We sell toys to a large retail chain that reviews our prices every year and wants a fresh look on the shelf each season. For the next range we need a toy quadcopter that looks like a twin-fin jet fighter, for children from eight up who fly in the living room or in a calm garden. Later shapes should reuse as much of the tooling as possible.

Beginners hit walls, furniture and hands, so no propeller may reach past the toy's outline as seen from above. Parents should be able to change a motor or a propeller with a small screwdriver and without soldering. The battery must be shut in so that only a tool opens it, and the fastener must stay with its lid.

The toy works with our present 2.4 GHz transmitter. Its battery is charged outside the toy on our present USB lead, which takes a 3.7 V lithium battery with a two-pole BT2.0 plug. Transmitter, lead and box are bought separately.

| Need | Target or limit |
|---|---|
| Volume | 200,000 a year |
| Cost, flyer with battery, ex works | US$7 at most |
| Clear space in the box | 290 × 200 × 60 mm |
| Flying mass | 55 g at most |
| Supply | 3.7 V nominal, 11 W in the hover |
| Flight on one charge | 6 minutes |
| Full-throttle lift, battery nearly empty | 1.25 times the weight |
| Landing on a hard floor | 1 m/s without damage |
| Falls | five from 850 mm as in EN 71-1, no hazard after them |
| Radio reach | 25 m |

**Design reasoning**

**Six minutes on one small cell**

Flight time rules everything else, so I start there. I plan for 46 g, which is 11.5 g of lift per rotor. For a 40.4 mm rotor, momentum theory asks 0.113^1.5 / √(2 × 1.2 × 0.00128) = 0.68 W, or 2.7 W for four. The 11 W allowed means that motor and blade together must turn 25% of the electricity into lift, which is reasonable for small brushed motors. A 400 mAh cell holds 1.48 Wh. With 80% of it used, 11 W lasts 6.5 minutes.

Smaller rotors would be easier to hide in a wing, but hover power rises as the diameter falls. At 31 mm it becomes 14.3 W and the flight drops to 5 minutes. Larger ones need a larger aeroplane: scaled up for 50 mm rotors, this outline is 316 mm long and doesn't fit the box. So 40 mm it is.

Each propeller sits straight on the shaft of a 7 × 16.7 mm brushed coreless motor. The motor runs free at 47,000 rpm and stalls at 2 mN·m, so at 30,000 rpm it has 2 × (1 − 30/47) = 0.72 mN·m. The blades want 0.7 there. Brushless motors would last longer, but each needs a three-phase driver where a brushed one needs a single transistor. The US$7 decides for brushes.

**Four holes in a fighter**

An X layout with 69 mm between neighbouring rotors puts the front pair 34 mm ahead of the centre and 34 mm out. The swept leading edge passes only 11 mm from those axes, so ducts of 22.5 mm radius would break through it. I turn the cross into a plus: rotors at nose and tail, 51.5 mm from the centre, and one in each wing at 45.5 mm. Each turns in a 45 mm duct with 2.3 mm at the tips, and at least 9 mm of airframe surrounds every duct in plan. Nose and tail turn clockwise, the wings anticlockwise, so speed differences alone give pitch, roll and yaw.

Without nose tip and exhausts, the airframe covers about 148 cm² in plan after the ducts. One 0.8 mm skin of ABS over that area weighs 12 g, before any fins. Expanded polypropylene beads at 40 g/l make the whole jet for about 4 g. The 8 g difference would raise hover power to about 14 W and cost more than a minute of flight. EPP also springs back after a knock, where polystyrene foam dents and cracks. It is steam-moulded in a tool that parts at the wing plane, so most walls get 2° of draft, and nose, wing roots and exhausts are cored from below.

Foam can't hold motors in line, so a plastic chassis carries everything that works, and the foam is clamped onto it between tray and cover. Gluing would save the cover, but then nobody could reach a motor plug. The split also answers the wish for new shapes: next season's jet needs a new foam mould, and the chassis tools stay.

**Arms that take the landing**

Thrust is only about 0.2 N per rotor, so landing sets the structure. At 1 m/s, 46 g brings 23 mJ. I estimate an arm's stiffness at 4.3 N/mm, still to be measured. Shared by four feet, that gives 1.6 mm of bend and 7 N each. All of it on one foot gives 14 N.

Arms moulded in one with the tray would save eight screws, but one broken arm would scrap the chassis. I make four identical arms in PP from one tool. Each is a channel open below that hides the motor leads, 3.9 mm wide and 4.5 mm deep next to the motor, growing to 4.6 by 6.2 mm at the root. Outside the motor's holder it blocks about 5% of the rotor disc. At 14 N the section 11.5 mm from the motor sees 161 N·mm on 8.4 mm³, or 19 N/mm². The root lies on the tray's deck, two screws hold its lugs 27.6 mm from the motor, and the heel bears 9.9 mm behind them with 39 N. The heel tapers, so it is the beam's worst place: 3.5 mm from its end it sees 136 N·mm on 5.7 mm³, or 24 N/mm².

The motor presses up into a sleeve against a lip. A snap-on foot closes the sleeve from below and stands on the floor, so landing force goes from foot to can to lip and spares the snaps. The door's underside is 2.5 mm above the floor. In a harder level landing it touches once the feet have reached about 11 N each, and shares the load.

**Tray, cell and board**

The tray is a 0.8 mm PP deck with a rim. The board lies above it and the cell below, so the deck insulates one from the other. The cell is 7 mm thick in a 9.2 mm bay, and a foam pad fills the rest. It sits 6.6 mm ahead of centre to balance the tail. The door is a tub that slides 2.5 mm forward, which puts two hooks through the bay's front wall, and one captive M2 screw into a brass insert locks it. A door held by snaps alone would open without a tool.

The cover is ABS, because its thin frame round the window wants more stiffness than PP offers. Four screws pull it onto the tray's posts. The posts stop it before the foam is crushed, leaving 0.2 mm of squeeze under the cover and 0.4 mm on the tray's rim.

The flight board carries controller, radio, gyro, barometer and four motor transistors. A slide switch cuts the logic supply only; gate resistors then hold the motors off. Each motor's leads end in a 3 A plug, against 2.8 A stalled at 3.7 V and 4.2 / (1.32 + 0.1) = 2.96 A from a full cell. That margin hangs on the estimated 0.1 ohm of cell, plug and board, which must be measured before release. The cell's BT2.0 plug mates behind the cell, on leads long enough to lift it out. The aerial is a wire of about 30 mm, a quarter wave, lying in the foam's pocket.

**Building and mending**

Motors and feet go into the arms, the arms onto the tray, then the board, the motor plugs, the foam body, the cover and the propellers, and last cell and door. A tab on the tray's rim lets the body on one way only. Dots under the anticlockwise blades, and under the tray at their arms, mark the hand. To change a motor you take out the cell, pull the propeller, undo four cover screws and lift off the foam. Then you pull the motor plugs, lift the board after its two screws, undo two arm screws and unsnap the foot.

**Check against the brief**

- Volume: to be tested on the first tools. 200,000 a year pays for a mould for each plastic shape and for the body.
- Box: met, 255 × 179 × 52 mm.
- Mass: met by estimate, 46 g; the modelled pieces and leads come to about 43 g.
- Supply: 3.7 V and the BT2.0 plug for the present lead met; 11 W in the hover to be tested.
- Flight: 6.5 minutes worked out, to be tested.
- Lift near empty: I estimate 16 g per rotor at 3.4 V, so 64/46 = 1.39 times the weight; to be tested.
- Landing at 1 m/s: missed on one foot, and to be tested on four. Four feet see 7 N each. One foot alone may see 14 N, and I expect the lug roots to begin yielding between 12 and 15 N. An arm can be replaced, but the brief wants no damage, so before release the lug roots must be made strong enough to land on one foot without yielding, at the load that the strengthened arm's measured stiffness gives, and the arm screws' hold tested with them. The model still has the lug roots without this strengthening.
- Falls from 850 mm: to be tested. They arrive at 4.1 m/s and rely on door and foam. A fall onto one foot would load its arm with 4.1 × 14 = 57 N if the arm stayed elastic. That is far past yield, so the arm will bend for good or break, and it must be reshaped if that leaves a sharp edge or opens the battery bay.
- Radio reach, and pairing with the present transmitter: to be tested.
- Propellers inside the outline: met. The ducts are open above and below, so a finger can still get in that way. So the firmware, which isn't in the model yet, must stop all four motors as soon as one is blocked, and the box must warn to keep fingers, eyes and hair away. The toy can't go on sale until that stop is shown to work and a blade at full throttle is shown not to break the skin.
- Home repair, and a battery lid with its own captive screw: met. Only screws, plugs and press or snap fits come undone, and the screw's 2 mm thread can't slip back through the door's 1.65 mm hole.
- Cost: not costed. Parts, moulding and assembly must be priced against the US$7 before tools are ordered. Brushed motors, one arm tool, one foot tool and the reusable chassis serve it.

Two more electrical weak spots remain. Four stalled motors draw 3.7 / (1.32/4 + 0.1) = 8.6 A, and 9.8 A from a full cell. That is below the cell's 10 A trip, so the same firmware stop has to work from the current that it reads. The current sensor's inputs also stay on the cell when the switch is off, so the box must also tell parents to unplug the cell for storage.

design.py (build123d, millimetres) builds the pieces and their assembly, and ends with product, the parts list, where each made piece names the folder of its shop programs. Its other words: bodies: what moves as one, the first standing still; joins: how the copies of a body hold; joints: a tree, each at 0 in the pose drawn; holds_by: the pair that keeps a setting, or hand, or load; stops: copies that meet at the end of a range; cables: drawn only; order: each copy with the way it comes from, and how far; show: about six seconds of the product at work; yearly: how many are made in a year; spec: the ratings, loads, sizes and flows of such a product; lead: screwed in along its way; drives: what moves each axis; balances: it walks, flies, swims or balances; tolerances: datums, sizes and fits that matter, by piece. Part 1 of 2:

FILE: design.py
"""Jet-shaped toy quadcopter: a bead-foam airframe clamped onto a moulded chassis with four direct-drive rotors."""

import functools
import math

from build123d import *


# Rotor cross: the nose points to +y, the right wing to +x
ROTOR_X, ROTOR_Y = 45.5, 51.5
ROTORS = {"nose": (0, ROTOR_Y), "right": (ROTOR_X, 0), "tail": (0, -ROTOR_Y), "left": (-ROTOR_X, 0)}
HEADINGS = {"nose": 90, "right": 0, "tail": -90, "left": 180}  # the way each arm points
BLADE_ANGLES = {"nose": 2, "right": -19, "tail": 105, "left": -10}
DUCT_D = 45

# Levels above the floor
DOOR_Z = 3.3  # inner face of the battery door
DECK_Z = 13.3  # top of the tray's deck
ARM_Z = 16.6  # seat of the arms' lugs
BOARD_Z = 18.4  # underside of the flight board
RIM_Z = 19.5  # the tray's rim, which the foam's belly is drawn onto
MOTOR_Z = 22.7  # front face of the motors
WING_Z = 26  # wing plane, where the foam's mould parts
PROP_Z = 26.2  # blade plane
POST_Z = 29  # top of the tray's posts

# Mouldings and screws
WALL, DRAFT, ROOT_R = 0.8, 0.6, 0.3
SCREW_D, SCREW_L, SCREW_HEAD_D, SCREW_HEAD_H = 1.4, 5, 2.7, 1.15
PILOT_D, PILOT_DEEP, CLEAR_D, BOSS_D, PEG_D = 1.1, 4.4, 1.6, 3.2, 1.4
HAND_DOT_D, HAND_DOT_H = 1.2, 0.25  # dots under the B propellers' blades, and under the tray at the arms that take them

# Foam body; its heights count from the wing plane
FOAM_DRAFT, EDGE_R, FOAM_REACH = 2, 1.5, 12
EPP_DENSITY = 40  # g/l
PLAN = [(5, 106.5, 5), (30.3, 74, 8), (32.8, 49, 2.5), (88, 8.5, 7), (89.8, -31.5, 5), (37.5, -46.5, 3.5), (59.3, -68.5, 4), (59.3, -95.2, 3),
        (12, -84.5, 5)]  # right half: x, y, corner radius
AIRFOIL = [(110, 2.3, 0.5, 2.6, 20), (75, 2.4, 2.4, 5.4, 21), (40, 2.5, 3.3, 5, 22), (5, 2.5, 3.5, 4.8, 22), (-30, 2.5, 3.2, 3.8, 19), (-65, 2.4, 1.2, 1.2, 19),
           (-100, 2.2, 0, 0, 19)]  # y, half thickness, hump, belly, the belly's half width
TIP_THIN, SKIN_HALF, HUMP_HALF = 0.75, 96, 21  # the tip's share of the root's thickness; half widths
NOSE = [(152, 0.6, 0.5, 0.5), (151.2, 2.6, 2.1, 2), (148.5, 4.7, 3.7, 3.4), (141, 6.7, 5.3, 4.9), (133.5, 8.1, 6.5, 6), (122, 9.4, 7.7, 7.4), (111, 10, 8.3, 8.5),
        (100, 10.3, 8.5, 9.4), (88, 9.5, 8.5, 10.2), (77, 8, 8.3, 10.8), (66, 6.5, 8, 11)]  # y, half width, height above, depth below
CANOPY_Y, CANOPY_Z, CANOPY_L, CANOPY_R = 102.5, 5.8, 51, 7.5
CANOPY_PIP_PITCH, CANOPY_PIPS = (3.4, 6), (3, 6)  # the marks of the mould's vent holes: across and along
PIPE_X, PIPE_R, PIPE_FRONT, PIPE_REAR = 11, 8.6, -63, -90.5
WEB_HALF = 4.2  # half thickness of the web between the jet pipes
NOZZLE_R, NOZZLE_END_R, TAIL_Y, PETAL_ANGLE, PETAL_LINE = 7.8, 7.1, -103, 28, 1.1
FIN_X, FIN_ROOT_T, FIN_TOP_T, FIN_TOP, FIN_EDGE_R = 29, 7.4, 4.8, 26, 1.2
PLINTH_W, PLINTH_TOP = 9.4, 6
PLINTH = [(-21, 1), (-26, PLINTH_TOP), (-71.5, PLINTH_TOP), (-72.8, 1)]  # side view: y, z
FIN = [(-26, PLINTH_TOP - 1), (-43, FIN_TOP - 1), (-66, FIN_TOP), (-70.5, PLINTH_TOP - 1)]  # side view: y, z
FIN_SHOULDER_R, FIN_HEEL_R, FIN_LINES = 14, 2.5, (-45.5, -59)
LINE_W, LINE_DEEP = 1, 0.6
PANEL_LINES = [
    [(25.3, 68), (25.8, 61.5)],  # forebody
    [(48.5, 25), (52.3, 29.5), (57.3, 25.8), (57.5, 22.5)],  # ahead of the duct
    [(67, 13), (71, 15.5), (77.5, 10), (77.5, 2), (83, -3.5), (83, -12)], [(70, -2), (81.5, -2)],  # wing tip
    [(34.6, -49.7), (56.3, -69.5), (56.3, -90), (23, -83)],  # tailplane
]
SUNK_PANELS = [[(12.5, 91), (24.8, 77), (25.8, 66), (23.5, 66.5), (17.5, 73.5), (11.3, 77)],  # forebody
               [(29.5, 47.5), (49.5, 33), (41, 25.5), (27, 38)],  # slat
               [(36, -28.3), (73.5, -17.5), (74.5, -22.5), (77, -23), (77, -26.4), (36, -42.5)],  # flap
               [(75.6, -16.6), (82.2, -11), (83.5, -11), (83.5, -24.3), (75.6, -26.8)],  # aileron
               [(35.5, -57.5), (52, -71.5), (52, -85.5), (35.5, -82)]]  # elevator
RAISED_PANELS = [[(13.7, 87.5), (18, 82.5), (17.5, 75), (12.7, 77.8)], [(19.3, 81), (23.5, 76.5), (24.3, 68.3), (18.8, 74)], [(30.7, 44.5), (46.5, 33), (41, 28), (29.2, 38.6)],
                 [(38, -29.8), (49, -26.6), (49, -36), (38, -40)], [(55, -24.5), (72.3, -19.5), (73, -23), (55, -29.5)], [(51, -32.5), (74.3, -24), (74.3, -26.1), (51, -35.3)],
                 [(77, -17.3), (82.2, -12.8), (82.2, -23.2), (77, -25)], [(38.5, -63.5), (48.5, -72.5), (48.5, -81.5), (38.5, -79.5)]]  # the pads that stand in them
PAD_CORNER_R = 0.8
FLAP_BUTTON, FLAP_BUTTON_D = (52, -28.6), 3.6
STEAM_VENTS, STEAM_RING_R, STEAM_PIP_D, STEAM_PIP_H = [(72.5, 5.5), (73, -8), (43.3, -33), (43.5, -74.5)], 1.6, 0.8, 0.25  # rosettes left by the mould's steam nozzles
POCKET, POCKET_TOP = [(11.5, 25.5, 2), (19.5, 15, 2), (19.5, -15, 2), (11.5, -25.5, 2)], 1  # room for the board
KEEL_POCKET, KEEL_POCKET_TOP = [(2.5, 139, 2), (6.8, 112, 20), (6.5, 78.5, 3)], 2  # lightens the nose from below
CANOPY_POCKET, CANOPY_POCKET_TOP = (7.4, 31, 3.5), 9  # and goes on up under the canopy: width, length, corner radius
ROOT_POCKETS, ROOT_POCKET_TOP = [[(10.3, 92.5), (25.8, 73), (26.3, 63.5), (18, 71.5), (10.3, 76.3)], [(17.5, 31), (23.5, 39.5), (31, 31), (31, 23), (25.5, 19)]], -0.8  # core the thick wing roots
PIPE_POCKET, PIPE_POCKET_TOP = [(5.5, -77, 4), (3.8, -99.5, 3.5)], 3.5  # cores each jet pipe from below
BELLY_FLAT, BELLY_SQUEEZE = (64, 70, 8), 0.4  # seat of the tray: width, length, corner radius; how far the rim presses into it
SEAT_LAND = 2  # where the belly curves away, a plinth carries that seat so far past the tray's rim
COVER_GAP, COVER_SQUEEZE = 0.25, 0.2  # play round the cover, and how far it presses into the foam
COVER_BEAD_W, COVER_BEAD_UP = 2, 0.1  # the raised foam frame round the cover

# Top cover; its heights count from the posts' tops
COVER_W, COVER_L, COVER_R, COVER_T, COVER_TOP, COVER_ARCH_R = 23.6, 49, 2.2, 1, 3.4, 100
WINDOW_W, WINDOW_L, WINDOW_R = 13.8, 32, 3
POSTS = [(x, y) for y in (22, -22) for x in (-9, 9)]
COVER_BOSS_D, COVER_SEAT, COVER_SINK_D, COVER_PILOT = 4.8, 1.2, 3, 0.6
GATE_Y, GATE_STUB_D, GATE_WELL_D = 20, 1.1, 3  # the cover is gated on a stub under one end; the foam has a well for it at each end, so it fits either way round

# Tray and battery door
TRAY = [(14, 27.5, 2), (21.5, 15.5, 3), (21.5, -15.5, 3), (12.5, -27.5, 2)]  # right half: x, y, corner radius
POST_D, POST_DRAFT, POST_CORE_D, POST_CORE_DEEP = 3, 1, 1.7, 11
RIB_Y, RIB_T, RIB_H = 2.9, 0.9, 4.5  # two pairs of ribs guide the arms' heels and tie opposite arms together
RIM_VENT_W, RIM_VENT_H = 11, 5
KEY_W, KEY_H, KEY_PLAY = 7, 4, 0.6  # a tab on the front right of the rim, which lets the body on one way only
DECK_VENTS, DECK_VENT = [(x, y) for y in (11, -11) for x in (-18.3, 18.3)], (3.6, 8)
BAY_FRONT, BAY_WALL, FUNNEL_L, FUNNEL_ANGLE = 26.4, 0.9, 4, 20  # the bay's front wall, whose flared ends steer the door in
CURB_L, CURB_T, CURB_H = 30, 0.8, 1.5  # lips between the cell and the door's sides
CELL_STOP_X, CELL_STOP_W, CELL_STOP_H, CELL_PLAY = -3, 12, 4, 1.3  # stands between the cell and its plug
DOOR_W, DOOR_L, DOOR_R, DOOR_T, SKIRT_T, DOOR_PLAY = 24.2, 54.4, 2, 0.8, 0.95, 0.15
HOOK_Z, HOOK_H, HOOK_BITE = 1.8, 3, 2.2  # each side of the door ends in a hook that passes through the front wall
DOOR_SLIDE = HOOK_BITE + 2 * DOOR_PLAY
DOOR_SCREW_Y, DOOR_SINK_D, DOOR_SINK, DOOR_SEAT_T = -23.4, 4.4, 1.7, 1.2
DOOR_SCREW = dict(d=2, pitch=0.4, length=8, thread=3.2, waist=1.4, head_d=4, head_h=1.6)  # captive M2 with the head of ISO 7045
KEEPER_D, SCREW_ROOM_D = 1.65, 2.3  # the thread is driven once through the keeper hole; the waist then floats in it
INSERT_D, INSERT_L, INSERT_BOSS_D = 3, 3, 5.4  # brass heat-set insert M2 x 3
DOOR_SCREW_Z = DOOR_Z - DOOR_T + DOOR_SINK
INSERT_Z = DOOR_SCREW_Z + DOOR_SCREW["length"] - INSERT_L

# Arm: the motor's axis is its origin, the beam runs to -x, heights count from the lugs' seat
BEAM_W, ROOT_W, BEAM_TOP, RAMP_FOOT, RAMP_HEAD = 3.9, 4.6, 1.2, 11.5, 15.5
BEAM_UNDER, ROOT_TOP = ARM_Z - DECK_Z, RIM_Z - ARM_Z  # the root lies on the deck and is flush with the rim
ARM_L, HEEL_TOP = 37.5, -1.6  # the heel tapers away under the board
COLLAR_X, COLLAR_W, COLLAR_D = 20.3, 6.6, 2.4
SLIT_W, SLIT_END = 1, 7.5
GROOVE_W, FORK_X = 1.7, 28.4  # way for the leads; its roof ties the lugs together, and it opens upward behind them
PINCH_XS, PINCH_GAP, PINCH_L = (9, 16.5, 24), 0.6, 0.9  # pairs of ribs in the groove grip the leads, one above the other
LUG_X, LUG_Y, LUG_W, LUG_T = 27.6, 4.2, 3.4, 2.2  # two screws hold the root down on the deck
SLEEVE_D, SLEEVE_UNDER, LIP_T, LIP_HOLE_D = 9, 5.1, 1, 3.2
SEAT_L, MOTOR_GRIP = 2.8, 0.04  # the part of the bore without draft, and its interference
SEAT_LIMITS = [-0.07, 0.02]  # under and over that bore's size, so that every holder grips its can
CRUSH_RIBS, CRUSH_RIB_W, CRUSH_GRIP = 4, 0.8, 0.1  # they steady the can in the drafted part, clear of slit and key
BARB_W, BARB_OUT, BARB_TOP, BARB_RAMP = 2.4, 0.6, 0.6, 1.8

# Foot
FOOT_TIP_D, FOOT_LEDGE_D, FOOT_H, FOOT_WALL = 5.6, 6, 11.4, 0.8
HOOD_X, HOOD_Z, HOOD_SLANT = 6.2, 3, 2.2  # inside of the hood that covers the leads from the motor's cap up to the arm's groove
FOOT_KEY_W, FOOT_KEY_H, FOOT_KEY_PLAY = 2.4, 1.8, 0.15  # a tab on the rim enters a notch of the holder, so the hood faces the arm
STRAP_W, STRAP_T, STRAP_GAP = 5.6, 1.05, 0.1
STRAP_ROOT_Z, STRAP_TOP_Z, STRAP_EYE_W, STRAP_EYE_H, STRAP_EYE_PLAY = 10, 19, 2.8, 3.6, 0.25

# Propeller; its heights count from the blade plane
CLOCKWISE, ANTICLOCKWISE = -1, 1  # seen from above
HUB_D, HUB_ABOVE, HUB_UNDER, HUB_DISH_D, HUB_DISH, HUB_PIP_D = 3.8, 2.9, 1.8, 2, 0.6, 0.8
BORE_D = 0.75  # blind: it bottoms on the shaft and keeps the hub 0.7 off the holder
BORE_LIMITS = [-0.03, 0.03]  # under and over that size, so that every propeller grips its shaft
BORE_GRIP_L, BORE_GUIDE_D = 1.7, 0.82  # only the bore's end is tight, so that fingers can change a propeller
BLADE = [(1.2, 2.6, 22, 1.3), (3, 3.8, 30, 1.2), (6, 5.8, 33, 1.1), (9, 6.9, 29, 1), (12, 7.1, 24, 0.95), (15, 6.6, 20, 0.9), (17.5, 5.6, 18, 0.9), (19.2, 4.2, 16, 0.85),
         (20, 2.5, 15, 0.8), (20.2, 1.2, 15, 0.7)]  # radius, chord in plan, pitch angle, height of the section
BLADE_BACK, BLADE_FACE = [(0, 0.7), (0.8, 1.2)], [(0, -0.4), (0.5, -0.2)]  # Bezier points in shares of chord and height: a round nose, and a rear full enough to fill
TRAILING_EDGE, BLADE_DOT_X = 0.3, 5

# Coreless motor 7 x 16.7
MOTOR_D, MOTOR_L, MOTOR_NOSE_D, MOTOR_CAP, SHAFT_D, SHAFT_OUT, LEAD_D = 7, 16.7, 2.5, 0.4, 0.8, 5, 0.7

# Cell 702035 and the foam pads
CELL_W, CELL_L, CELL_T, CELL_GUARD_L, CELL_Y, CELL_LEAD_D = 20, 37, 7, 4, 6.6, 1.1
CELL_PAD = (14, 20, 3)  # squeezed to 2.2
BARO_PAD, BARO_SEAT, PAD_R = (6, 8, 6), 1.2, 1  # open-cell: reaches from a seat in the pocket's roof onto the sensor and keeps draught off it

# Flight board and the parts on it that the chassis has to suit
BOARD = [(11.5, 19.5, 1), (15.7, 14.5, 1), (15.7, -14.5, 1), (11.5, -19.5, 1)]  # right half: x, y, corner radius
BOARD_T, BOARD_NOTCH = 0.8, (1.5, 5.4, 0.6)  # a notch in each side lets the leads up: depth, width, corner radius
BOARD_SCREWS, BOARD_PEGS = [(11.4, 15.5), (-11.4, -15.5)], [(-11.4, 15.5), (11.4, -15.5)]
MOTOR_SOCKETS = {"nose": (0, 16.4), "right": (10.9, 0), "tail": (0, -16.4), "left": (-10.9, 0)}
PIGTAIL_AT, SWITCH_AT, BARO_AT, AERIAL_AT = (-6.3, -17.8), (14, -9), (-4.4, 0), (7, 12.5)
LAMPS, LAMP_PITCH, LAMP_HOLE, LAMP_D = {"green": (14, 9), "red": (-14, 9)}, 2.54, 0.9, 3
SWITCH_BODY, SWITCH_LEVER, SWITCH_TRAVEL, SWITCH_PITCH, SWITCH_HOLE = (8.5, 3.7, 3.5), (2, 1.5, 5), 2, 2.5, 0.9
EZMATE = dict(pitch=1.2, body=(4.2, 4.5, 1.45), offset=-0.27, floor=0.3, mated=1.65, wire=0.95)  # Molex Pico-EZmate 78171 and 78172, pressed in from above
BT20 = dict(pitch=2, hole=1.1, body=(7.5, 5.6, 3.2), nose=4.5, mated=12.5)  # BT2.0 battery connector on leads; its housings are estimated
PAIR_Y = -17.2  # the mated pair lies across the bay behind the cell, and lifts out on its leads
LANE_Z = DECK_Z - WALL - CELL_LEAD_D / 2 - 0.1  # where those leads run
SOCKET_WALL, PIN_TAIL = 0.45, 2.2

UP = (Align.CENTER, Align.CENTER, Align.MIN)
DOWN = (Align.CENTER, Align.CENTER, Align.MAX)


def lean(height, angle=DRAFT):
    return abs(height) * math.tan(math.radians(angle))


def both_sides(half):
    """A closed outline from its right half."""
    return [(x, y) for x, y, *_ in half] + [(-x, y) for x, y, *_ in reversed(half)]


def rounded_outline(half, inset=0.0):
    """A symmetric sketch from its right half's corners and their radii."""
    with BuildSketch() as outline:
        Polygon(*both_sides(half)[::-1], align=None)
        for x, y, radius in half:
            fillet([v for v in outline.vertices() if math.hypot(abs(v.X) - x, v.Y - y) < 1e-3], radius)
        if inset:
            offset(amount=-inset)
    return outline.sketch


def drafted(sketch, start, end, angle=DRAFT):
    """A prism from the level start to the level end that narrows on its way."""
    with BuildPart() as prism:
        way = (0, 0, math.copysign(1, end - start))
        extrude(Pos(Z=start) * sketch, abs(end - start), dir=way)
        draft([face for face in prism.faces() if abs(face.normal_at().Z) < 0.5], Plane((0, 0, start), z_dir=way), angle)
    return prism.part


def hollow(sketch, mouth, floor, radius=ROOT_R, angle=DRAFT):
    """The room inside a moulded wall, rounded where it meets its floor."""
    with BuildPart() as room:
        add(drafted(sketch, mouth, floor, angle))
        fillet([edge for edge in room.edges() if abs(edge.center().Z - floor) < 1e-3], radius)
    return room.part


def rounded_polygon(corners, radius):
    """A sketch from corners that run clockwise."""
    with BuildSketch() as outline:
        Polygon(*corners[::-1], align=None)
        fillet(outline.vertices(), radius)
    return outline.sketch


def tapered_section(side, widths):
    """A side view (x, z) made as wide as widths says at each level: (z, width), rising."""
    with BuildPart() as part:
        with BuildSketch(Plane.XZ):
            Polygon(*side, align=None)
        extrude(amount=max(width for _, width in widths), both=True)
        with BuildSketch(Plane.YZ):
            Polygon(*both_sides([(width / 2, z) for z, width in widths]), align=None)
        extrude(amount=ROTOR_Y, both=True, mode=Mode.INTERSECT)
    return part.part


def rounded_rectangle(width, length, radius):
    return rounded_outline([(width / 2, length / 2, radius), (width / 2, -length / 2, radius)])


def pin(tip_d, root, tip, angle=DRAFT):
    """A round boss or core pin between two levels, with the size of its tip."""
    radii = (tip_d / 2 + lean(tip - root, angle), tip_d / 2)[:: 1 if tip > root else -1]
    return Solid.make_cone(*radii, abs(tip - root), Plane.XY.offset(min(root, tip)))


def arm_place(name):
    return Location((*ROTORS[name], ARM_Z), HEADINGS[name])


def on_arm(name, x, y, z):
    """A point in an arm's coordinates, in the product's."""
    return (arm_place(name) * Pos(x, y, z)).position


def slanted_walls():
    """The middle of each slanted wall of the tray, clockwise from the front right: x runs along it and y points outward."""
    corners = [Vector(corner) for corner in both_sides(TRAY)]
    return [Location((start + end) / 2, math.degrees(math.atan2((end - start).Y, (end - start).X))) for start, end in zip(corners[::2], corners[1::2])]


# Foam body


@functools.cache
def wing_skin():
    """The crowned sheet that wings, forebody and tailplanes are cut from."""
    spans = [SKIN_HALF * k / 8 for k in range(-8, 9)]
    sections = []
    for y, thick, hump, belly, belly_half in AIRFOIL:
        wing = [thick * (1 - (1 - TIP_THIN) * (x / SKIN_HALF) ** 2) for x in spans]
        top = [(x, y, h + hump * math.exp(-abs(x / HUMP_HALF) ** 3)) for x, h in zip(spans, wing)]
        under = [(x, y, -h - belly * math.exp(-((x / belly_half) ** 4))) for x, h in zip(spans, wing)]
        curves = [Edge.make_spline(points, parameters=spans) for points in (top, under)]
        sections.append(Wire([*curves, Edge.make_line(top[0], under[0]), Edge.make_line(top[-1], under[-1])]))
    return Solid.make_loft(sections)


def panel_lines():
    """Sketch of the moulded lines and sunk panels of the right side."""
    with BuildSketch() as lines:
        for corners in SUNK_PANELS:
            Polygon(*corners[::-1], align=None)
        for corners in RAISED_PANELS:
            add(rounded_polygon(corners, PAD_CORNER_R), mode=Mode.SUBTRACT)
        with Locations(FLAP_BUTTON):
            Circle(FLAP_BUTTON_D / 2, mode=Mode.SUBTRACT)
        for line in PANEL_LINES:
            add(Face(Wire.make_polygon(line, close=False).offset_2d(LINE_W / 2)))
    return lines.sketch


def wing():
    """Forebody, wings and tailplanes, with a flat belly for the tray."""
    with BuildPart() as part:
        extrude(rounded_outline(PLAN), FOAM_REACH, taper=FOAM_DRAFT)
        mirror(about=Plane.XY)
        add(wing_skin(), mode=Mode.INTERSECT)
        crowns = part.faces().sort_by(SortBy.AREA)[-2:]
        fillet([edge for face in crowns for edge in face.edges()], EDGE_R)
        split(bisect_by=Plane.YZ)
        with BuildPart(mode=Mode.SUBTRACT):
            extrude(panel_lines(), FOAM_REACH, dir=(0, 0, 1))
            add(Pos(Z=-LINE_DEEP) * wing_skin(), mode=Mode.SUBTRACT)
        with BuildPart():
            with Locations(*STEAM_VENTS):
                Cylinder(STEAM_PIP_D / 2, FOAM_REACH, align=UP)
                with PolarLocations(STEAM_RING_R, 6):
                    Cylinder(STEAM_PIP_D / 2, FOAM_REACH, align=UP)
            add(Pos(Z=STEAM_PIP_H) * wing_skin(), mode=Mode.INTERSECT)
        for corners in ROOT_POCKETS:
            add(hollow(rounded_polygon(corners, 1.5), -FOAM_REACH, ROOT_POCKET_TOP, 0.8, FOAM_DRAFT), mode=Mode.SUBTRACT)
        mirror(about=Plane.YZ)
        seat = RIM_Z - BELLY_SQUEEZE - WING_Z
        add(drafted(rounded_outline(TRAY, -SEAT_LAND), 0, seat - 1, FOAM_DRAFT))
        add(drafted(rounded_rectangle(*BELLY_FLAT), -FOAM_REACH, seat, FOAM_DRAFT), mode=Mode.SUBTRACT)
    return part.part


def nose_arch(y, half, height):
    """Half of a nose section, which leaves the wing plane with draft."""
    side, crown = (half - lean(height, FOAM_DRAFT), 0.64 * height), (0.75 * half, 1.28 * height)
    return Edge.make_bezier(*[(x, y, z) for x, z in both_sides([(half, 0), side, crown])])


def nose():
    """Nose and spine, with the canopy's blister."""
    with BuildPart() as part:
        with BuildSketch(Plane.YZ):
            with Locations((CANOPY_Y, CANOPY_Z)):
                Ellipse(CANOPY_L / 2, CANOPY_R)
            split(bisect_by=Plane.XZ.offset(-CANOPY_Z), keep=Keep.TOP)
        canopy = revolve(axis=Axis((0, 0, CANOPY_Z), (0, 1, 0)))
        with BuildPart():
            with Locations((0, CANOPY_Y, CANOPY_Z)), GridLocations(*CANOPY_PIP_PITCH, *CANOPY_PIPS):
                Cylinder(STEAM_PIP_D / 2, FOAM_REACH, align=UP)
            add(Pos(Z=STEAM_PIP_H) * canopy, mode=Mode.INTERSECT)
        add(Solid.make_loft([Wire([nose_arch(y, half, above), nose_arch(y, half, -below)]) for y, half, above, below in NOSE]))
    return part.part


def exhaust():
    """One dummy jet pipe about the y axis, with the petal lines of its nozzle."""
    with BuildPart() as plain:
        with BuildSketch(Plane.ZY) as side:
            Polygon((0, PIPE_FRONT), (0, TAIL_Y), (NOZZLE_END_R, TAIL_Y + 0.4), (NOZZLE_R, PIPE_REAR - 0.8), (PIPE_R, PIPE_REAR), (PIPE_R, PIPE_FRONT - 1), align=None)
            fillet([v for v in side.vertices() if v.X > 0.1 and not TAIL_Y + 1 < v.Y < PIPE_FRONT - 2], EDGE_R)
        revolve(axis=Axis.Y)
    with BuildPart() as part:
        add(plain.part)
        for way in (1, -1):
            with BuildPart(mode=Mode.SUBTRACT):
                with BuildSketch(Plane.XY.offset(way)):
                    with Locations(*[(NOZZLE_END_R * math.sin(math.radians(k * PETAL_ANGLE)), (PIPE_REAR + TAIL_Y) / 2 - 1.5) for k in range(-2, 3)]):
                        Rectangle(PETAL_LINE, PIPE_REAR - TAIL_Y)
                extrude(amount=way * PIPE_R)
                add(Pos(Z=-way * LINE_DEEP) * plain.part, mode=Mode.SUBTRACT)
    return part.part


def web():
    """Fills the gap between the jet pipes."""
    with BuildPart() as part:
        with BuildSketch(Plane.YZ) as side:
            rear = PIPE_REAR + 0.5
            Polygon((rear, 0), (rear + lean(WEB_HALF, FOAM_DRAFT), -WEB_HALF), (PIPE_FRONT - 3, -WEB_HALF), (PIPE_FRONT - 3, WEB_HALF), (rear + lean(WEB_HALF, FOAM_DRAFT), WEB_HALF), align=None)
            fillet(side.vertices().group_by(Axis.X)[1], EDGE_R)
        extrude(amount=PIPE_X / 2, both=True)
    return part.part


def fin_blade(inset=0.0):
    """An upright fin about x = 0; inset gives the floor of its panel lines."""
    with BuildPart() as part:
        with BuildSketch(Plane.YZ) as side:
            Polygon(*[(y, z - inset) for y, z in FIN], align=None)
            shoulder, heel = side.vertices().sort_by(Axis.Y)[-2:]
            fillet(shoulder, FIN_SHOULDER_R)
            fillet(heel, FIN_HEEL_R)
        extrude(amount=FIN_ROOT_T, both=True)
        with BuildSketch(Plane.XZ):
            Polygon(*both_sides([(FIN_ROOT_T / 2 - inset, PLINTH_TOP - 2), (FIN_TOP_T / 2 - inset, FIN_TOP + 1)]), align=None)
        extrude(amount=-TAIL_Y, mode=Mode.INTERSECT)
        flanks = part.faces().sort_by(SortBy.AREA)[-2:]
        fillet([edge for face in flanks for edge in face.edges() if edge.center().Z > PLINTH_TOP], FIN_EDGE_R - inset)
    return part.part


def fin():
    """A fin with its two panel lines, on its plinth."""
    with BuildPart() as part:
        add(fin_blade())
        with BuildPart(mode=Mode.SUBTRACT):
            with BuildSketch(Plane.YZ):
                with Locations(*[(y, 0) for y in FIN_LINES]):
                    Polygon(*both_sides([(LINE_W / 2, PLINTH_TOP - 2), (LINE_W, FIN_TOP + 1)]), align=None)
            extrude(amount=FIN_ROOT_T, both=True)
            add(fin_blade(LINE_DEEP), mode=Mode.SUBTRACT)
        with BuildPart() as plinth:
            with BuildSketch(Plane.YZ):
                Polygon(*PLINTH, align=None)
            extrude(amount=PLINTH_W, both=True)
            with BuildSketch():
                Rectangle(PLINTH_W + 0.5, -2 * TAIL_Y)
            extrude(amount=PLINTH_TOP + 1, taper=2 * FOAM_DRAFT, mode=Mode.INTERSECT)
            fillet([edge for edge in plinth.edges() if edge.center().Z > PLINTH[0][1] + 0.1], 0.7)
    return part.part


def arch(top):
    """All that lies under the cover's curve when its crest is at that level."""
    return Solid.make_cylinder(COVER_ARCH_R, 2 * COVER_L, Plane((0, -COVER_L, top - COVER_ARCH_R), z_dir=(0, 1, 0)))


def cover_recess():
    """The bed of the cover, round the island that shows in its window."""
    floor = POST_Z + COVER_TOP - COVER_T + COVER_SQUEEZE - WING_Z
    with BuildPart() as part:
        with BuildSketch(Plane.XY.offset(floor - 2)):
            RectangleRounded(COVER_W + 2 * COVER_GAP, COVER_L + 2 * COVER_GAP, COVER_R + COVER_GAP)
            RectangleRounded(WINDOW_W - 2 * COVER_GAP, WINDOW_L - 2 * COVER_GAP, WINDOW_R - COVER_GAP, mode=Mode.SUBTRACT)
        extrude(amount=FOAM_REACH / 2)
        add(arch(floor), mode=Mode.SUBTRACT)
    return part.part


def cover_bead():
    """The low plinth that the cover is sunk into."""
    with BuildPart() as part:
        with BuildSketch():
            RectangleRounded(COVER_W + 2 * COVER_BEAD_W, COVER_L + 2 * COVER_BEAD_W, COVER_R + COVER_BEAD_W)
        extrude(amount=FOAM_REACH)
        add(arch(POST_Z + COVER_TOP + COVER_BEAD_UP - WING_Z), mode=Mode.INTERSECT)
        fillet(part.faces().filter_by(GeomType.CYLINDER).sort_by(SortBy.AREA)[-1].edges(), 0.3)
    return part.part


def make_body():
    with BuildPart() as body:
        add(wing())
        add([nose(), web(), cover_bead(), *(Pos(side * PIPE_X) * exhaust() for side in (1, -1)), *(Pos(side * FIN_X) * fin() for side in (1, -1))])
        flare = DUCT_D / 2 + lean(FOAM_REACH, FOAM_DRAFT)
        with BuildPart(mode=Mode.SUBTRACT):
            with Locations(*ROTORS.values()):
                Cone(DUCT_D / 2, flare, FOAM_REACH, align=UP)
                Cone(flare, DUCT_D / 2, FOAM_REACH, align=DOWN)
            add(drafted(rounded_outline(POCKET), RIM_Z - WING_Z - 1, POCKET_TOP, FOAM_DRAFT))
            with Locations(slanted_walls()[0] * Pos(Y=KEY_PLAY - KEY_W / 2)):
                add(drafted(rounded_rectangle(KEY_W + 2 * KEY_PLAY, KEY_W, 0.5), RIM_Z - WING_Z - 1, RIM_Z + KEY_H + KEY_PLAY - WING_Z, FOAM_DRAFT))
            add(drafted(rounded_outline(KEEL_POCKET), -FOAM_REACH, KEEL_POCKET_TOP, FOAM_DRAFT))
            with Locations((0, CANOPY_Y)):
                add(hollow(rounded_rectangle(*CANOPY_POCKET), 0, CANOPY_POCKET_TOP, 3, FOAM_DRAFT))
            with GridLocations(2 * PIPE_X, 0, 2, 1):
                add(hollow(rounded_outline(PIPE_POCKET), -FOAM_REACH, PIPE_POCKET_TOP, 2.5, FOAM_DRAFT))
            add(cover_recess())
            with Locations(*POSTS):
                add(pin(COVER_BOSS_D, FOAM_REACH, POCKET_TOP - 0.5, 1))
            with GridLocations(0, 2 * GATE_Y, 1, 2):
                add(pin(GATE_WELL_D, FOAM_REACH, POCKET_TOP - 0.5, 1))
        with Locations(BARO_AT):
            add(drafted(rounded_rectangle(BARO_PAD[0] + 1, BARO_PAD[1] + 1, PAD_R), POCKET_TOP, POCKET_TOP - BARO_SEAT, FOAM_DRAFT))
    return body.part


# Chassis


def make_cover():
    with BuildPart() as cover:
        with BuildSketch():
            RectangleRounded(COVER_W, COVER_L, COVER_R)
            RectangleRounded(WINDOW_W, WINDOW_L, WINDOW_R, mode=Mode.SUBTRACT)
        extrude(amount=COVER_TOP + 1)
        add(arch(COVER_TOP), mode=Mode.INTERSECT)
        fillet(cover.faces().filter_by(GeomType.CYLINDER).sort_by(SortBy.AREA)[-1].edges(), 0.3)
        add(arch(COVER_TOP - COVER_T), mode=Mode.SUBTRACT)
        with BuildPart():
            with Locations(*POSTS):
                add(pin(COVER_BOSS_D - 0.1, COVER_TOP, -COVER_PILOT))
            with Locations((0, -GATE_Y)):
                add(pin(GATE_STUB_D, COVER_TOP, -COVER_PILOT))
            add(arch(COVER_TOP - COVER_T / 2), mode=Mode.INTERSECT)
        with Locations(*POSTS):
            add(pin(COVER_SINK_D, COVER_TOP, COVER_SEAT), mode=Mode.SUBTRACT)
            add(pin(POST_D + 0.1, -COVER_PILOT, 0, 10), mode=Mode.SUBTRACT)
            Cylinder(CLEAR_D / 2, 2 * COVER_TOP, mode=Mode.SUBTRACT)
    return cover.part


def pilot_hole(mouth, depth=PILOT_DEEP):
    """The hole for a tapping screw that enters at the level mouth, with its lead-in and draft."""
    with BuildPart() as hole:
        with BuildSketch(Plane.XZ):
            radius, taper = PILOT_D / 2, lean(depth) / 2
            Polygon((0, mouth), (radius + 0.2, mouth), (radius + taper, mouth - 0.2), (radius - taper, mouth - depth), (0, mouth - depth), align=None)
        revolve(axis=Axis.Z)
    return hole.part


def peg(seat, height):
    with BuildPart() as part:
        with Locations((0, 0, seat)):
            Cylinder(PEG_D / 2, height, align=UP)
        chamfer(part.edges().sort_by(Axis.Z)[-1], 0.3)
    return part.part


def hook_slots():
    """The openings in the bay's front wall that take the door's hooks."""
    with BuildPart() as slots:
        with Locations((0, BAY_FRONT + BAY_WALL / 2, DOOR_Z - DECK_Z + HOOK_Z - DOOR_PLAY)), GridLocations(DOOR_W - SKIRT_T, 0, 2, 1):
            Box(SKIRT_T + 2 * DOOR_PLAY, BAY_WALL, HOOK_H + 3 * DOOR_PLAY, align=UP)
    return slots.part


def bay_front():
    """Plan of the bay's front wall."""
    inner, flare, rear = DOOR_W / 2 + DOOR_PLAY, lean(FUNNEL_L, FUNNEL_ANGLE), BAY_FRONT - FUNNEL_L
    with BuildSketch() as plan:
        Polygon(*both_sides([(inner, BAY_FRONT), (inner + flare, rear), (inner + flare + BAY_WALL, rear + 0.3), (inner + BAY_WALL - 0.1, BAY_FRONT + BAY_WALL)]), align=None)
    return plan.sketch


def rib(rotor):
    """One of the deck's ribs, from rim to rim along x; it dips under the arms' lugs."""
    seat, lug, end = ARM_Z - DECK_Z, rotor - LUG_X - LUG_W / 2 - 0.3, rotor - DUCT_D / 2 - 2
    return tapered_section(both_sides([(end, 0), (end, seat), (lug, seat), (lug - 3, RIB_H)]), [(0, RIB_T), (RIB_H + 1, RIB_T - 2 * lean(RIB_H + 1))])


def make_tray():
    """Deck with a rim for arms and board above, and the cell's seat below."""
    rim, seat, shelf, mouth, post, insert = (z - DECK_Z for z in (RIM_Z, ARM_Z, BOARD_Z, DOOR_Z, POST_Z, INSERT_Z))
    key_wall, *vent_walls = slanted_walls()
    with BuildPart() as tray:
        add(drafted(rounded_outline(TRAY), -WALL, rim))
        add(hollow(rounded_outline(TRAY, WALL + lean(rim + WALL)), rim, 0), mode=Mode.SUBTRACT)
        with Locations(*POSTS):
            add(pin(POST_D, 0, post, POST_DRAFT))
        fillet([edge for edge in tray.edges(Select.LAST) if abs(edge.center().Z) < 1e-3], ROOT_R)
        with Locations(key_wall * Pos(Y=-lean(rim + WALL) - WALL / 2)):
            add(tapered_section(both_sides([(KEY_W / 2, rim), (KEY_W / 2 - 0.1, rim + KEY_H - 1), (KEY_W / 2 - 1, rim + KEY_H)]), [(rim, WALL), (rim + KEY_H, WALL - 2 * lean(KEY_H))]))
        with Locations(*vent_walls):
            add(drafted(rounded_rectangle(RIM_VENT_W, 4 * WALL, 0.3), rim, rim - RIM_VENT_H, 1), mode=Mode.SUBTRACT)
        add(drafted(bay_front(), -WALL, mouth))
        add(hook_slots(), mode=Mode.SUBTRACT)
        with BuildSketch(Plane.XZ):  # curbs, bevelled to lead the door's sides on
            outer = DOOR_W / 2 - SKIRT_T - DOOR_PLAY / 3
            Polygon((outer, -WALL), (outer - CURB_T, -WALL), (outer - CURB_T, -WALL - CURB_H), (outer - 0.3, -WALL - CURB_H), (outer, -WALL - CURB_H / 2), align=None)
            mirror(about=Plane.YZ)
        extrude(amount=CURB_L / 2, both=True)
        with Locations((CELL_STOP_X, CELL_Y - CELL_L / 2 - CELL_PLAY - WALL / 2)):
            add(drafted(rounded_rectangle(CELL_STOP_W, WALL + 0.1, 0.3), -WALL, -WALL - CELL_STOP_H))
        for x, y in POSTS:  # a gusset ties each post to the rim
            reach = TRAY[0][1] - WALL / 2 - abs(y)
            with Locations((x, y + math.copysign(reach / 2, y))):
                add(drafted(rounded_rectangle(WALL + 0.1, reach, 0.2), 0, rim))
        with Locations(*POSTS):
            add(pilot_hole(post), mode=Mode.SUBTRACT)
            add(pin(POST_CORE_D, -WALL, POST_CORE_DEEP - WALL), mode=Mode.SUBTRACT)
        with GridLocations(0, 2 * RIB_Y, 1, 2):
            add(rib(ROTOR_X))
        with GridLocations(2 * RIB_Y, 0, 2, 1):
            add(Rot(Z=90) * rib(ROTOR_Y))
        with Locations(*[Location(ROTORS[name], HEADINGS[name]) for name in ROTORS]):  # each arm lies in a notch, on the deck between two bosses
            with Locations((-DUCT_D / 2 - 2, 0)):
                add(drafted(rounded_rectangle(3, ROOT_W + 0.35, 0.1), rim, 0), mode=Mode.SUBTRACT)
            with Locations((-LUG_X, LUG_Y), (-LUG_X, -LUG_Y)):
                add(pin(BOSS_D, 0, seat))
                add(pilot_hole(seat, depth=seat), mode=Mode.SUBTRACT)
        with Locations((0, DOOR_SCREW_Y, 0)):
            add(pin(INSERT_BOSS_D, -WALL, insert))
            Cylinder(INSERT_D / 2, -insert, align=DOWN, mode=Mode.SUBTRACT)
        with Locations(*BOARD_SCREWS):
            add(pin(BOSS_D, 0, shelf))
            add(pilot_hole(shelf, depth=shelf), mode=Mode.SUBTRACT)
        with Locations(*BOARD_PEGS):
            add(pin(PEG_D + 1, 0, shelf))
            add(peg(shelf, BOARD_T + 0.4))
        with Locations((0, 0, -WALL)), GridLocations(2 * (ROTOR_X - LUG_X), 2 * HAND_DOT_D, 2, 2):
            Cylinder(HAND_DOT_D / 2, HAND_DOT_H, align=DOWN)
        with BuildSketch():  # openings for the switch, the lamps, air and the pigtail with its socket
            with Locations(SWITCH_AT):
                RectangleRounded(SWITCH_LEVER[1] + 1, SWITCH_LEVER[0] + SWITCH_TRAVEL + 1, 0.5)
            with Locations(*LAMPS.values()):
                Circle(LAMP_D / 2 + 0.2)
            with Locations(*DECK_VENTS):
                RectangleRounded(*DECK_VENT, 0.8)
            with Locations(PIGTAIL_AT):
                RectangleRounded(BT20["body"][1] + 0.3, BT20["body"][2] + 0.6, 0.3)
        extrude(amount=-WALL, mode=Mode.SUBTRACT)
    return tray.part


def make_door():
    """A tub over the cell, open at the front. It slides forward until its hooks are through the bay's front wall, and takes one captive screw."""
    half, rear, front, tip = DOOR_W / 2, -DOOR_L / 2, BAY_FRONT - DOOR_PLAY, BAY_FRONT + HOOK_BITE
    skirt_h, seat, tube = DECK_Z - WALL - DOOR_PLAY - DOOR_Z, DOOR_SCREW_Z + DOOR_SEAT_T - DOOR_Z, INSERT_Z - DOOR_Z
    plan = [(half, tip + 4, DOOR_R), (half, rear, DOOR_R)]
    with BuildPart() as door:
        add(drafted(rounded_outline(plan), 0, skirt_h))
        extrude(rounded_outline(plan), DOOR_T, dir=(0, 0, -1))
        fillet(door.faces().sort_by(Axis.Z)[0].edges(), 0.4)
        add(hollow(rounded_outline(plan, SKIRT_T - lean(skirt_h)), skirt_h, 0), mode=Mode.SUBTRACT)
        with BuildSketch(Plane.YZ):  # side view, with the hooks
            hook_top = HOOK_Z + HOOK_H
            Polygon((rear - 1, -DOOR_T), (front, -DOOR_T), (front, HOOK_Z), (tip - 0.8, HOOK_Z), (tip, HOOK_Z + 0.6), (tip, hook_top - 0.6), (tip - 0.8, hook_top), (front, hook_top),
                    (front - lean(skirt_h), skirt_h), (rear - 1, skirt_h), align=None)
        extrude(amount=DOOR_W, both=True, mode=Mode.INTERSECT)
        with BuildSketch(Plane.YZ):  # the floor runs on under the front wall
            Polygon((front, -DOOR_T), (-rear - 0.3, -DOOR_T), (-rear, 0.3 - DOOR_T), (-rear, 0), (front, 0), align=None)
        extrude(amount=half - SKIRT_T - 0.5, both=True)
        with Locations((0, DOOR_SCREW_Y)):  # the screw's well, and the tube in which its thread waits when it is undone
            add(pin(DOOR_SINK_D + 2 * WALL, 0, seat))
            add(pin(SCREW_ROOM_D + 2 * WALL, seat, tube))
            add(drafted(Pos(Y=-SCREW_ROOM_D) * rounded_rectangle(SKIRT_T, SCREW_ROOM_D, 0.1), seat, tube))
            add(pin(SCREW_ROOM_D, tube, seat), mode=Mode.SUBTRACT)
        with Locations(Plane((0, DOOR_SCREW_Y, -DOOR_T), z_dir=(0, 0, -1))):
            CounterBoreHole(KEEPER_D / 2, DOOR_SINK_D / 2, DOOR_SINK)
    return door.part


def beam_side():
    """Side view of the arm's beam, from the holder to the heel."""
    return [(0, -BEAM_UNDER), (0, BEAM_TOP), (-RAMP_FOOT, BEAM_TOP), (-RAMP_HEAD, ROOT_TOP), (-FORK_X, ROOT_TOP), (-ARM_L, HEEL_TOP), (-ARM_L, -BEAM_UNDER)]


def pinch_ribs():
    """A pair of ribs in the arm's groove, with a lead-in from below."""
    mouth, lead_in = GROOVE_W / 2, 0.5 - BEAM_UNDER
    with BuildPart() as ribs:
        with BuildSketch(Plane.YZ):
            Polygon((mouth, lead_in), (mouth, ROOT_TOP), (PINCH_GAP / 2 - lean(ROOT_TOP), ROOT_TOP), (PINCH_GAP / 2 + lean(lead_in + 1), lead_in + 1), align=None)
            mirror(about=Plane.YZ)
        extrude(amount=PINCH_L, both=True)
        add(drafted(rounded_rectangle(PINCH_L, BEAM_W, 0.2), ROOT_TOP, -BEAM_UNDER), mode=Mode.INTERSECT)
    return ribs.part


def groove():
    """The leads' way, open below, less the ribs that grip them."""
    roof = [(-SLEEVE_D / 2 - lean(BEAM_UNDER + BEAM_TOP), BEAM_TOP - WALL), *[(x, z - WALL) for x, z in beam_side()[2:5]]]
    side = [(-SLEEVE_D / 2, -BEAM_UNDER), *roof, (-FORK_X, ROOT_TOP), (-ARM_L, ROOT_TOP), (-ARM_L, -BEAM_UNDER)]
    with BuildPart() as way:
        add(tapered_section(side, [(-BEAM_UNDER, GROOVE_W), (ROOT_TOP, GROOVE_W - 2 * lean(BEAM_UNDER + ROOT_TOP))]))
        with Locations(*[(-x, 0) for x in PINCH_XS]):
            add(pinch_ribs(), mode=Mode.SUBTRACT)
    return way.part


def make_arm():
    sleeve_r, bore_r, face = SLEEVE_D / 2, (MOTOR_D - MOTOR_GRIP) / 2, MOTOR_Z - ARM_Z
    mouth_r = bore_r + lean(face - SEAT_L + SLEEVE_UNDER)
    with BuildSketch() as collar:
        with Locations((-COLLAR_X, 0)):
            SlotOverall(COLLAR_W, COLLAR_D, rotation=90)
    beam = rounded_polygon([(-bore_r, BEAM_W / 2), (-bore_r, -BEAM_W / 2), (-RAMP_FOOT, -BEAM_W / 2), (-RAMP_HEAD, -ROOT_W / 2), (-ARM_L - 1, -ROOT_W / 2), (-ARM_L - 1, ROOT_W / 2),
                            (-RAMP_HEAD, ROOT_W / 2), (-RAMP_FOOT, BEAM_W / 2)], 0.3)
    with BuildPart() as arm:
        add([drafted(plan, 0, level) for plan in (beam, collar.sketch) for level in (ROOT_TOP, -BEAM_UNDER)])
        with BuildSketch(Plane.XZ):
            Polygon(*beam_side(), align=None)
        extrude(amount=COLLAR_W, both=True, mode=Mode.INTERSECT)
        with BuildSketch(Plane.XZ) as side:  # motor holder
            Polygon((0, -SLEEVE_UNDER), (sleeve_r - lean(SLEEVE_UNDER), -SLEEVE_UNDER), (sleeve_r, 0), (sleeve_r - lean(face + LIP_T, 1), face + LIP_T), (0, face + LIP_T), align=None)
            fillet(side.vertices().group_by(Axis.Y)[-1].sort_by(Axis.X)[-1], 0.6)
        revolve(axis=Axis.Z)
        with BuildSketch(Plane.YZ):  # barbs for the foot's straps
            Polygon(*both_sides([(sleeve_r - 0.2, -BARB_RAMP), (sleeve_r + BARB_OUT, 0), (sleeve_r + BARB_OUT, BARB_TOP)]), align=None)
        extrude(amount=BARB_W / 2, both=True)
        with BuildSketch():  # lugs
            with Locations((-LUG_X, 0)):
                SlotCenterToCenter(2 * LUG_Y, LUG_W, rotation=90)
                with GridLocations(0, 2 * LUG_Y, 1, 2):
                    Circle(CLEAR_D / 2, mode=Mode.SUBTRACT)
        extrude(amount=LUG_T)
        with BuildSketch(Plane.XZ):  # seat of the 7 mm can, under its lip
            Polygon((0, -SLEEVE_UNDER), (mouth_r + 0.15, -SLEEVE_UNDER), (mouth_r, 0.4 - SLEEVE_UNDER), (bore_r, face - SEAT_L), (bore_r, face), (LIP_HOLE_D / 2, face),
                    (LIP_HOLE_D / 2, face + LIP_T), (0, face + LIP_T), align=None)
        revolve(axis=Axis.Z, mode=Mode.SUBTRACT)
        with BuildSketch(Plane.XY.offset(0.4 - SLEEVE_UNDER)):  # crush ribs
            with PolarLocations((MOTOR_D - CRUSH_GRIP) / 2, CRUSH_RIBS, start_angle=180 / CRUSH_RIBS):
                Rectangle(WALL / 2, CRUSH_RIB_W, align=(Align.MIN, Align.CENTER))
        extrude(amount=SLEEVE_UNDER + face - SEAT_L)
        add(groove(), mode=Mode.SUBTRACT)
        with BuildSketch(Plane.XY.offset(-SLEEVE_UNDER)):  # slit that lets the holder spring
            Rectangle(SLIT_END, SLIT_W + 2 * lean(SLEEVE_UNDER + BEAM_TOP), align=(Align.MAX, Align.CENTER))
        extrude(amount=SLEEVE_UNDER + BEAM_TOP, taper=DRAFT, mode=Mode.SUBTRACT)
        with Locations((sleeve_r, 0, -SLEEVE_UNDER)):  # notch for the foot's key
            Box(sleeve_r, FOOT_KEY_W + 2 * FOOT_KEY_PLAY, FOOT_KEY_H + FOOT_KEY_PLAY, align=UP, mode=Mode.SUBTRACT)
    return arm.part


def strap_eyes():
    """The two windows of a foot that snap over the holder's barbs."""
    with BuildPart() as eyes:
        with Locations((0, 0, ARM_Z + BARB_TOP + STRAP_EYE_PLAY)):
            Box(STRAP_EYE_W, 2 * SLEEVE_D, STRAP_EYE_H, align=DOWN)
    return eyes.part


def hood(wall=0.0):
    """The leads' room in a foot; with wall, the outside of the hood round it."""
    out, floor, top, width = HOOD_X + wall, HOOD_Z - wall, DECK_Z - 0.1, GROOVE_W + 2 * wall
    slant = HOOD_SLANT + 0.6 * wall
    side = [(0, floor), (0, top), (-out, top), (-out, FOOT_H), (lean(FOOT_H - floor - slant) - out, floor + slant), (slant - out, floor)]
    return tapered_section(side, [(floor, width), (FOOT_H, width + 2 * lean(FOOT_H - floor)), (top, width + 2 * lean(FOOT_H - floor))])


def make_foot():
    """Cup under the motor; the origin is on the floor."""
    rim_r, can_r, ledge, tip_r = SLEEVE_D / 2, MOTOR_D / 2 + 0.05, MOTOR_Z - MOTOR_L, FOOT_TIP_D / 2
    inner, outer, mouth_r = rim_r + STRAP_GAP, rim_r + STRAP_GAP + STRAP_T, can_r + lean(FOOT_H - ledge)
    with BuildPart() as foot:
        with BuildSketch(Plane.XZ):  # straps
            tall = STRAP_TOP_Z - FOOT_H
            Polygon((can_r + 0.5, STRAP_ROOT_Z - 2), (outer - lean(FOOT_H - STRAP_ROOT_Z), STRAP_ROOT_Z), (outer, FOOT_H), (outer - lean(tall), STRAP_TOP_Z),
                    (inner + lean(tall) + 0.25, STRAP_TOP_Z), (inner + lean(tall - 0.5), STRAP_TOP_Z - 0.5), (inner, FOOT_H), (can_r + 0.5, FOOT_H), align=None)
        revolve(axis=Axis.Z)
        with BuildSketch(Plane.XZ):
            Polygon(*both_sides([(STRAP_W / 2 - lean(FOOT_H), 0), (STRAP_W / 2, FOOT_H), (STRAP_W / 2 - lean(tall), STRAP_TOP_Z)]), align=None)
        extrude(amount=SLEEVE_D, both=True, mode=Mode.INTERSECT)
        with BuildPart():
            add(hood(FOOT_WALL))
            with Locations((0, 0, FOOT_H)):
                Cylinder(inner, FOOT_H, align=UP, mode=Mode.SUBTRACT)
        with BuildSketch(Plane.XZ) as side:  # cup
            Polygon((0, 0), (tip_r, 0), (rim_r - lean(FOOT_H - ledge), ledge - 0.5), (rim_r, FOOT_H), (0, FOOT_H), align=None)
            fillet(side.vertices().group_by(Axis.Y)[0].sort_by(Axis.X)[-1], 1.2)
        revolve(axis=Axis.Z)
        with BuildPart():  # key
            with BuildSketch(Plane.YZ):
                Polygon(*both_sides([(FOOT_KEY_W / 2, FOOT_H), (FOOT_KEY_W / 2, FOOT_H + FOOT_KEY_H - 0.3), (FOOT_KEY_W / 2 - 0.3, FOOT_H + FOOT_KEY_H)]), align=None)
            extrude(amount=SLEEVE_D)
            Cylinder(rim_r, STRAP_TOP_Z, align=UP, mode=Mode.INTERSECT)
        with BuildSketch(Plane.XZ) as side:  # room for the can, with the ledge that it stands on
            Polygon((0, FOOT_WALL), (tip_r - FOOT_WALL + 0.2, FOOT_WALL), (FOOT_LEDGE_D / 2 - 0.05, ledge - 2), (FOOT_LEDGE_D / 2, ledge), (can_r, ledge), (mouth_r, FOOT_H),
                    (mouth_r, STRAP_TOP_Z), (0, STRAP_TOP_Z), align=None)
            fillet(side.vertices().group_by(Axis.Y)[0].sort_by(Axis.X)[-1], ROOT_R)
        revolve(axis=Axis.Z, mode=Mode.SUBTRACT)
        add([strap_eyes(), hood()], mode=Mode.SUBTRACT)
    return foot.part


def blade_chord(radius, chord, angle, hand):
    """Leading and trailing edge of one blade section."""
    return [Vector(radius, hand * way * chord / 2, way * chord / 2 * math.tan(math.radians(angle))) for way in (1, -1)]

def blade_section(radius, chord, angle, height, hand):
    lead, trail = blade_chord(radius, chord, angle, hand)
    ends = [trail + (0, 0, way * TRAILING_EDGE / 2) for way in (1, -1)]
    back, face = (Edge.make_bezier(lead, *[lead + (trail - lead) * along + (0, 0, up * height) for along, up in points], end) for points, end in zip((BLADE_BACK, BLADE_FACE), ends))
    return Wire([back, Edge.make_line(*ends), face])


def propeller(hand):
    bore = MOTOR_Z + SHAFT_OUT - PROP_Z
    with BuildPart() as prop:
        with Locations((0, 0, -HUB_UNDER)):
            Cylinder(HUB_D / 2, HUB_UNDER + HUB_ABOVE, align=UP)
        fillet(prop.edges().sort_by(Axis.Z)[-1], 0.5)
        with PolarLocations(0, 2):
            add(Solid.make_loft([blade_section(*station, hand) for station in BLADE]))
        if hand == ANTICLOCKWISE:
            with PolarLocations(BLADE_DOT_X, 2), Locations((0, 0, 0.4)):
                Cylinder(HAND_DOT_D / 2, HAND_DOT_H + 0.8, align=DOWN)
        with Locations((0, 0, HUB_ABOVE)):
            Hole(HUB_DISH_D / 2, HUB_DISH)
            Cylinder(HUB_PIP_D / 2, HUB_DISH, align=DOWN)
        with BuildSketch(Plane.XZ):  # bore, with its lead-in
            guide_r, step = BORE_GUIDE_D / 2, bore - BORE_GRIP_L
            Polygon((0, -HUB_UNDER), (guide_r + 0.3, -HUB_UNDER), (guide_r, 0.3 - HUB_UNDER), (guide_r, step - 0.1), (BORE_D / 2, step), (BORE_D / 2, bore), (0, bore), align=None)
        revolve(axis=Axis.Z, mode=Mode.SUBTRACT)
    return prop.part


def make_propeller_a():
    return propeller(CLOCKWISE)


def make_propeller_b():
    return propeller(ANTICLOCKWISE)


def pad(size):
    with BuildPart() as part:
        with BuildSketch():
            RectangleRounded(size[0], size[1], PAD_R)
        extrude(amount=size[2])
    return part.part


def make_cell_pad():
    return pad(CELL_PAD)


def make_barometer_pad():
    return pad(BARO_PAD)


def socket_place(name):
    """A motor's socket on the board; its leads leave along -y, toward the arm."""
    return Location(MOTOR_SOCKETS[name], HEADINGS[name] + 90)


def make_flight_board():
    with BuildPart() as board:
        with BuildSketch():
            add(rounded_outline(BOARD))
            with Locations(*BOARD_SCREWS, *BOARD_PEGS):
                Circle(CLEAR_D / 2, mode=Mode.SUBTRACT)
            with GridLocations(2 * BOARD[1][0], 0, 2, 1):
                RectangleRounded(2 * BOARD_NOTCH[0], *BOARD_NOTCH[1:], mode=Mode.SUBTRACT)
            with Locations(PIGTAIL_AT), GridLocations(BT20["pitch"], 0, 2, 1):
                Circle(BT20["hole"] / 2, mode=Mode.SUBTRACT)
            with Locations(SWITCH_AT), GridLocations(0, SWITCH_PITCH, 1, 3):
                Circle(SWITCH_HOLE / 2, mode=Mode.SUBTRACT)
            with Locations(*LAMPS.values()), GridLocations(0, LAMP_PITCH, 1, 2):
                Circle(LAMP_HOLE / 2, mode=Mode.SUBTRACT)
        extrude(amount=BOARD_T)
    return board.part


# Bought parts


def make_motor_can():
    with BuildPart() as can:
        Cylinder(MOTOR_D / 2, MOTOR_L, align=DOWN)
        fillet(can.edges().group_by(Axis.Z)[-1], 0.3)
        Cylinder(MOTOR_NOSE_D / 2, 0.7, align=UP)
        with Locations((0, 0, -MOTOR_L)):
            Cylinder(MOTOR_D / 2 - 0.5, MOTOR_CAP, align=UP, mode=Mode.SUBTRACT)
        with Locations((0, 0, 0.7)):
            Hole(SHAFT_D / 2 + 0.03, MOTOR_L - 1.5)
    return can.part


def make_motor_shaft():
    with BuildPart() as shaft:
        with Locations((0, 0, SHAFT_OUT)):
            Cylinder(SHAFT_D / 2, SHAFT_OUT + MOTOR_L - 2.3, align=DOWN)
        chamfer(shaft.edges().group_by(Axis.Z)[-1], 0.1)
    return shaft.part


def make_screw():
    """Pan-head tapping screw with a cross recess."""
    with BuildPart() as screw:
        with BuildSketch(Plane.XZ) as side:
            Polygon((0, -SCREW_L), (0.15, -SCREW_L), (SCREW_D / 2, 1.1 - SCREW_L), (SCREW_D / 2, 0), (SCREW_HEAD_D / 2, 0), (SCREW_HEAD_D / 2, SCREW_HEAD_H), (0, SCREW_HEAD_H), align=None)
            fillet(side.vertices().group_by(Axis.Y)[-1].sort_by(Axis.X)[-1], 0.5)
        revolve(axis=Axis.Z)
        with BuildSketch(Plane.XY.offset(SCREW_HEAD_H)):
            Rectangle(1.5, 0.35)
            Rectangle(0.35, 1.5)
        extrude(amount=-0.7, mode=Mode.SUBTRACT)
    return screw.part


def make_door_screw():
    """Captive pan-head screw: a short thread at the tip of a waisted shank."""
    d, length, thread, waist, head_d, head_h = (DOOR_SCREW[size] for size in ("d", "length", "thread", "waist", "head_d", "head_h"))
    with BuildPart() as screw:
        with BuildSketch(Plane.XZ) as side:
            Polygon((0, -length), (d / 2 - 0.25, -length), (d / 2, 0.25 - length), (d / 2, thread - length), (waist / 2, thread - length), (waist / 2, 0), (head_d / 2, 0), (head_d / 2, head_h),
                    (0, head_h), align=None)
            fillet(side.vertices().group_by(Axis.Y)[-1].sort_by(Axis.X)[-1], 0.9)
        revolve(axis=Axis.Z)
        with BuildSketch(Plane.XY.offset(head_h)):
            Rectangle(2, 0.5)
            Rectangle(0.5, 2)
        extrude(amount=-1, mode=Mode.SUBTRACT)
    return screw.part


def make_door_insert():
    with BuildPart() as insert:
        Cylinder(INSERT_D / 2, INSERT_L, align=DOWN)
        Hole(DOOR_SCREW["d"] / 2)
    return insert.part


def make_cell():
    """Foil pouch with its protection board under tape at -y; the origin is on the upper face."""
    with BuildPart() as cell:
        with Locations((0, CELL_GUARD_L / 2)):
            Box(CELL_W, CELL_L - CELL_GUARD_L, CELL_T, align=DOWN)
        fillet(cell.edges().filter_by(Axis.Y), 2)
        with Locations((0, (CELL_GUARD_L - CELL_L) / 2, -CELL_T / 2)):
            Box(CELL_W - 1.5, CELL_GUARD_L, CELL_T - 2)
    return cell.part


def make_motor_socket():
    """A low surface-mount header, open above, with a gap for the leads and the plug's key."""
    width, length, height = EZMATE["body"]
    with BuildPart() as part:
        with Locations((0, EZMATE["offset"])):
            Box(width, length, height, align=UP)
            with Locations((0, 0, EZMATE["floor"])):
                Box(width - 2 * SOCKET_WALL, length - 2 * SOCKET_WALL, height, align=UP, mode=Mode.SUBTRACT)
                with Locations((0, -length / 2)):
                    Box(2 * EZMATE["pitch"], length, height, align=UP, mode=Mode.SUBTRACT)
    return part.part


def make_motor_plug():
    width, length, _ = EZMATE["body"]
    height = EZMATE["mated"] - EZMATE["floor"]
    with BuildPart() as part:
        with Locations((0, EZMATE["offset"], EZMATE["floor"])):
            Box(width - 2 * SOCKET_WALL + 0.02, length - 2 * SOCKET_WALL + 0.02, height, align=UP)
            Box(2 * EZMATE["pitch"] - 0.1, length / 2, height, align=(Align.CENTER, Align.MAX, Align.MIN))
    return part.part


def cell_plug_nose(grow=0.0):
    """What enters the socket, with two bevelled corners as its key; the origin is the middle of the mated pair."""
    length, width, height = BT20["body"]
    with BuildPart() as nose:
        with BuildSketch(Plane.YZ.offset(BT20["mated"] / 2 - length)) as section:
            Rectangle(width - 2 * SOCKET_WALL + grow, height - 2 * SOCKET_WALL + grow)
            chamfer(section.vertices().group_by(Axis.Y)[-1], 0.7)
        extrude(amount=BT20["nose"])
    return nose.part


def make_cell_socket():
    with BuildPart() as part:
        with Locations((BT20["mated"] / 2, 0)):
            Box(*BT20["body"], align=(Align.MAX, Align.CENTER, Align.CENTER))
        add(cell_plug_nose(), mode=Mode.SUBTRACT)
    return part.part


def make_cell_plug():
    length, width, height = BT20["body"]
    with BuildPart() as part:
        with Locations((-BT20["mated"] / 2, 0)):
            Box(BT20["mated"] - length, width, height, align=(Align.MIN, Align.CENTER, Align.CENTER))
        add(cell_plug_nose(0.02))
    return part.part


def make_switch_body():
    length, width, height = SWITCH_BODY
    with BuildPart() as body:
        Box(length, width, height, align=UP)
        with Locations((0, 0, height)):
            Box(SWITCH_LEVER[0] + SWITCH_TRAVEL + 0.04, SWITCH_LEVER[1] + 0.1, 2, mode=Mode.SUBTRACT)
        with GridLocations(SWITCH_PITCH, 0, 3, 1):
            Box(0.6, 0.4, PIN_TAIL, align=DOWN)
    return body.part


def make_switch_lever():
    length, width, height = SWITCH_LEVER
    with BuildPart() as lever:
        with Locations((-SWITCH_TRAVEL / 2, 0, SWITCH_BODY[2] - 0.95)):
            Box(length, width, height + 0.95, align=UP)
    return lever.part


def make_lamp():
    with BuildPart() as lamp:
        Cylinder(LAMP_D / 2, 5.2, align=UP)
        fillet(lamp.edges().sort_by(Axis.Z)[-1], LAMP_D / 2 - 0.1)
        Cylinder(LAMP_D / 2 + 0.4, 1, align=UP)
        with GridLocations(LAMP_PITCH, 0, 2, 1):
            Box(0.5, 0.5, PIN_TAIL, align=DOWN)
    return lamp.part


def under_board(at, turn=0):
    """The place of a part that hangs from the board's underside."""
    return Location((*at, BOARD_Z), turn) * Rot(180, 0, 0)
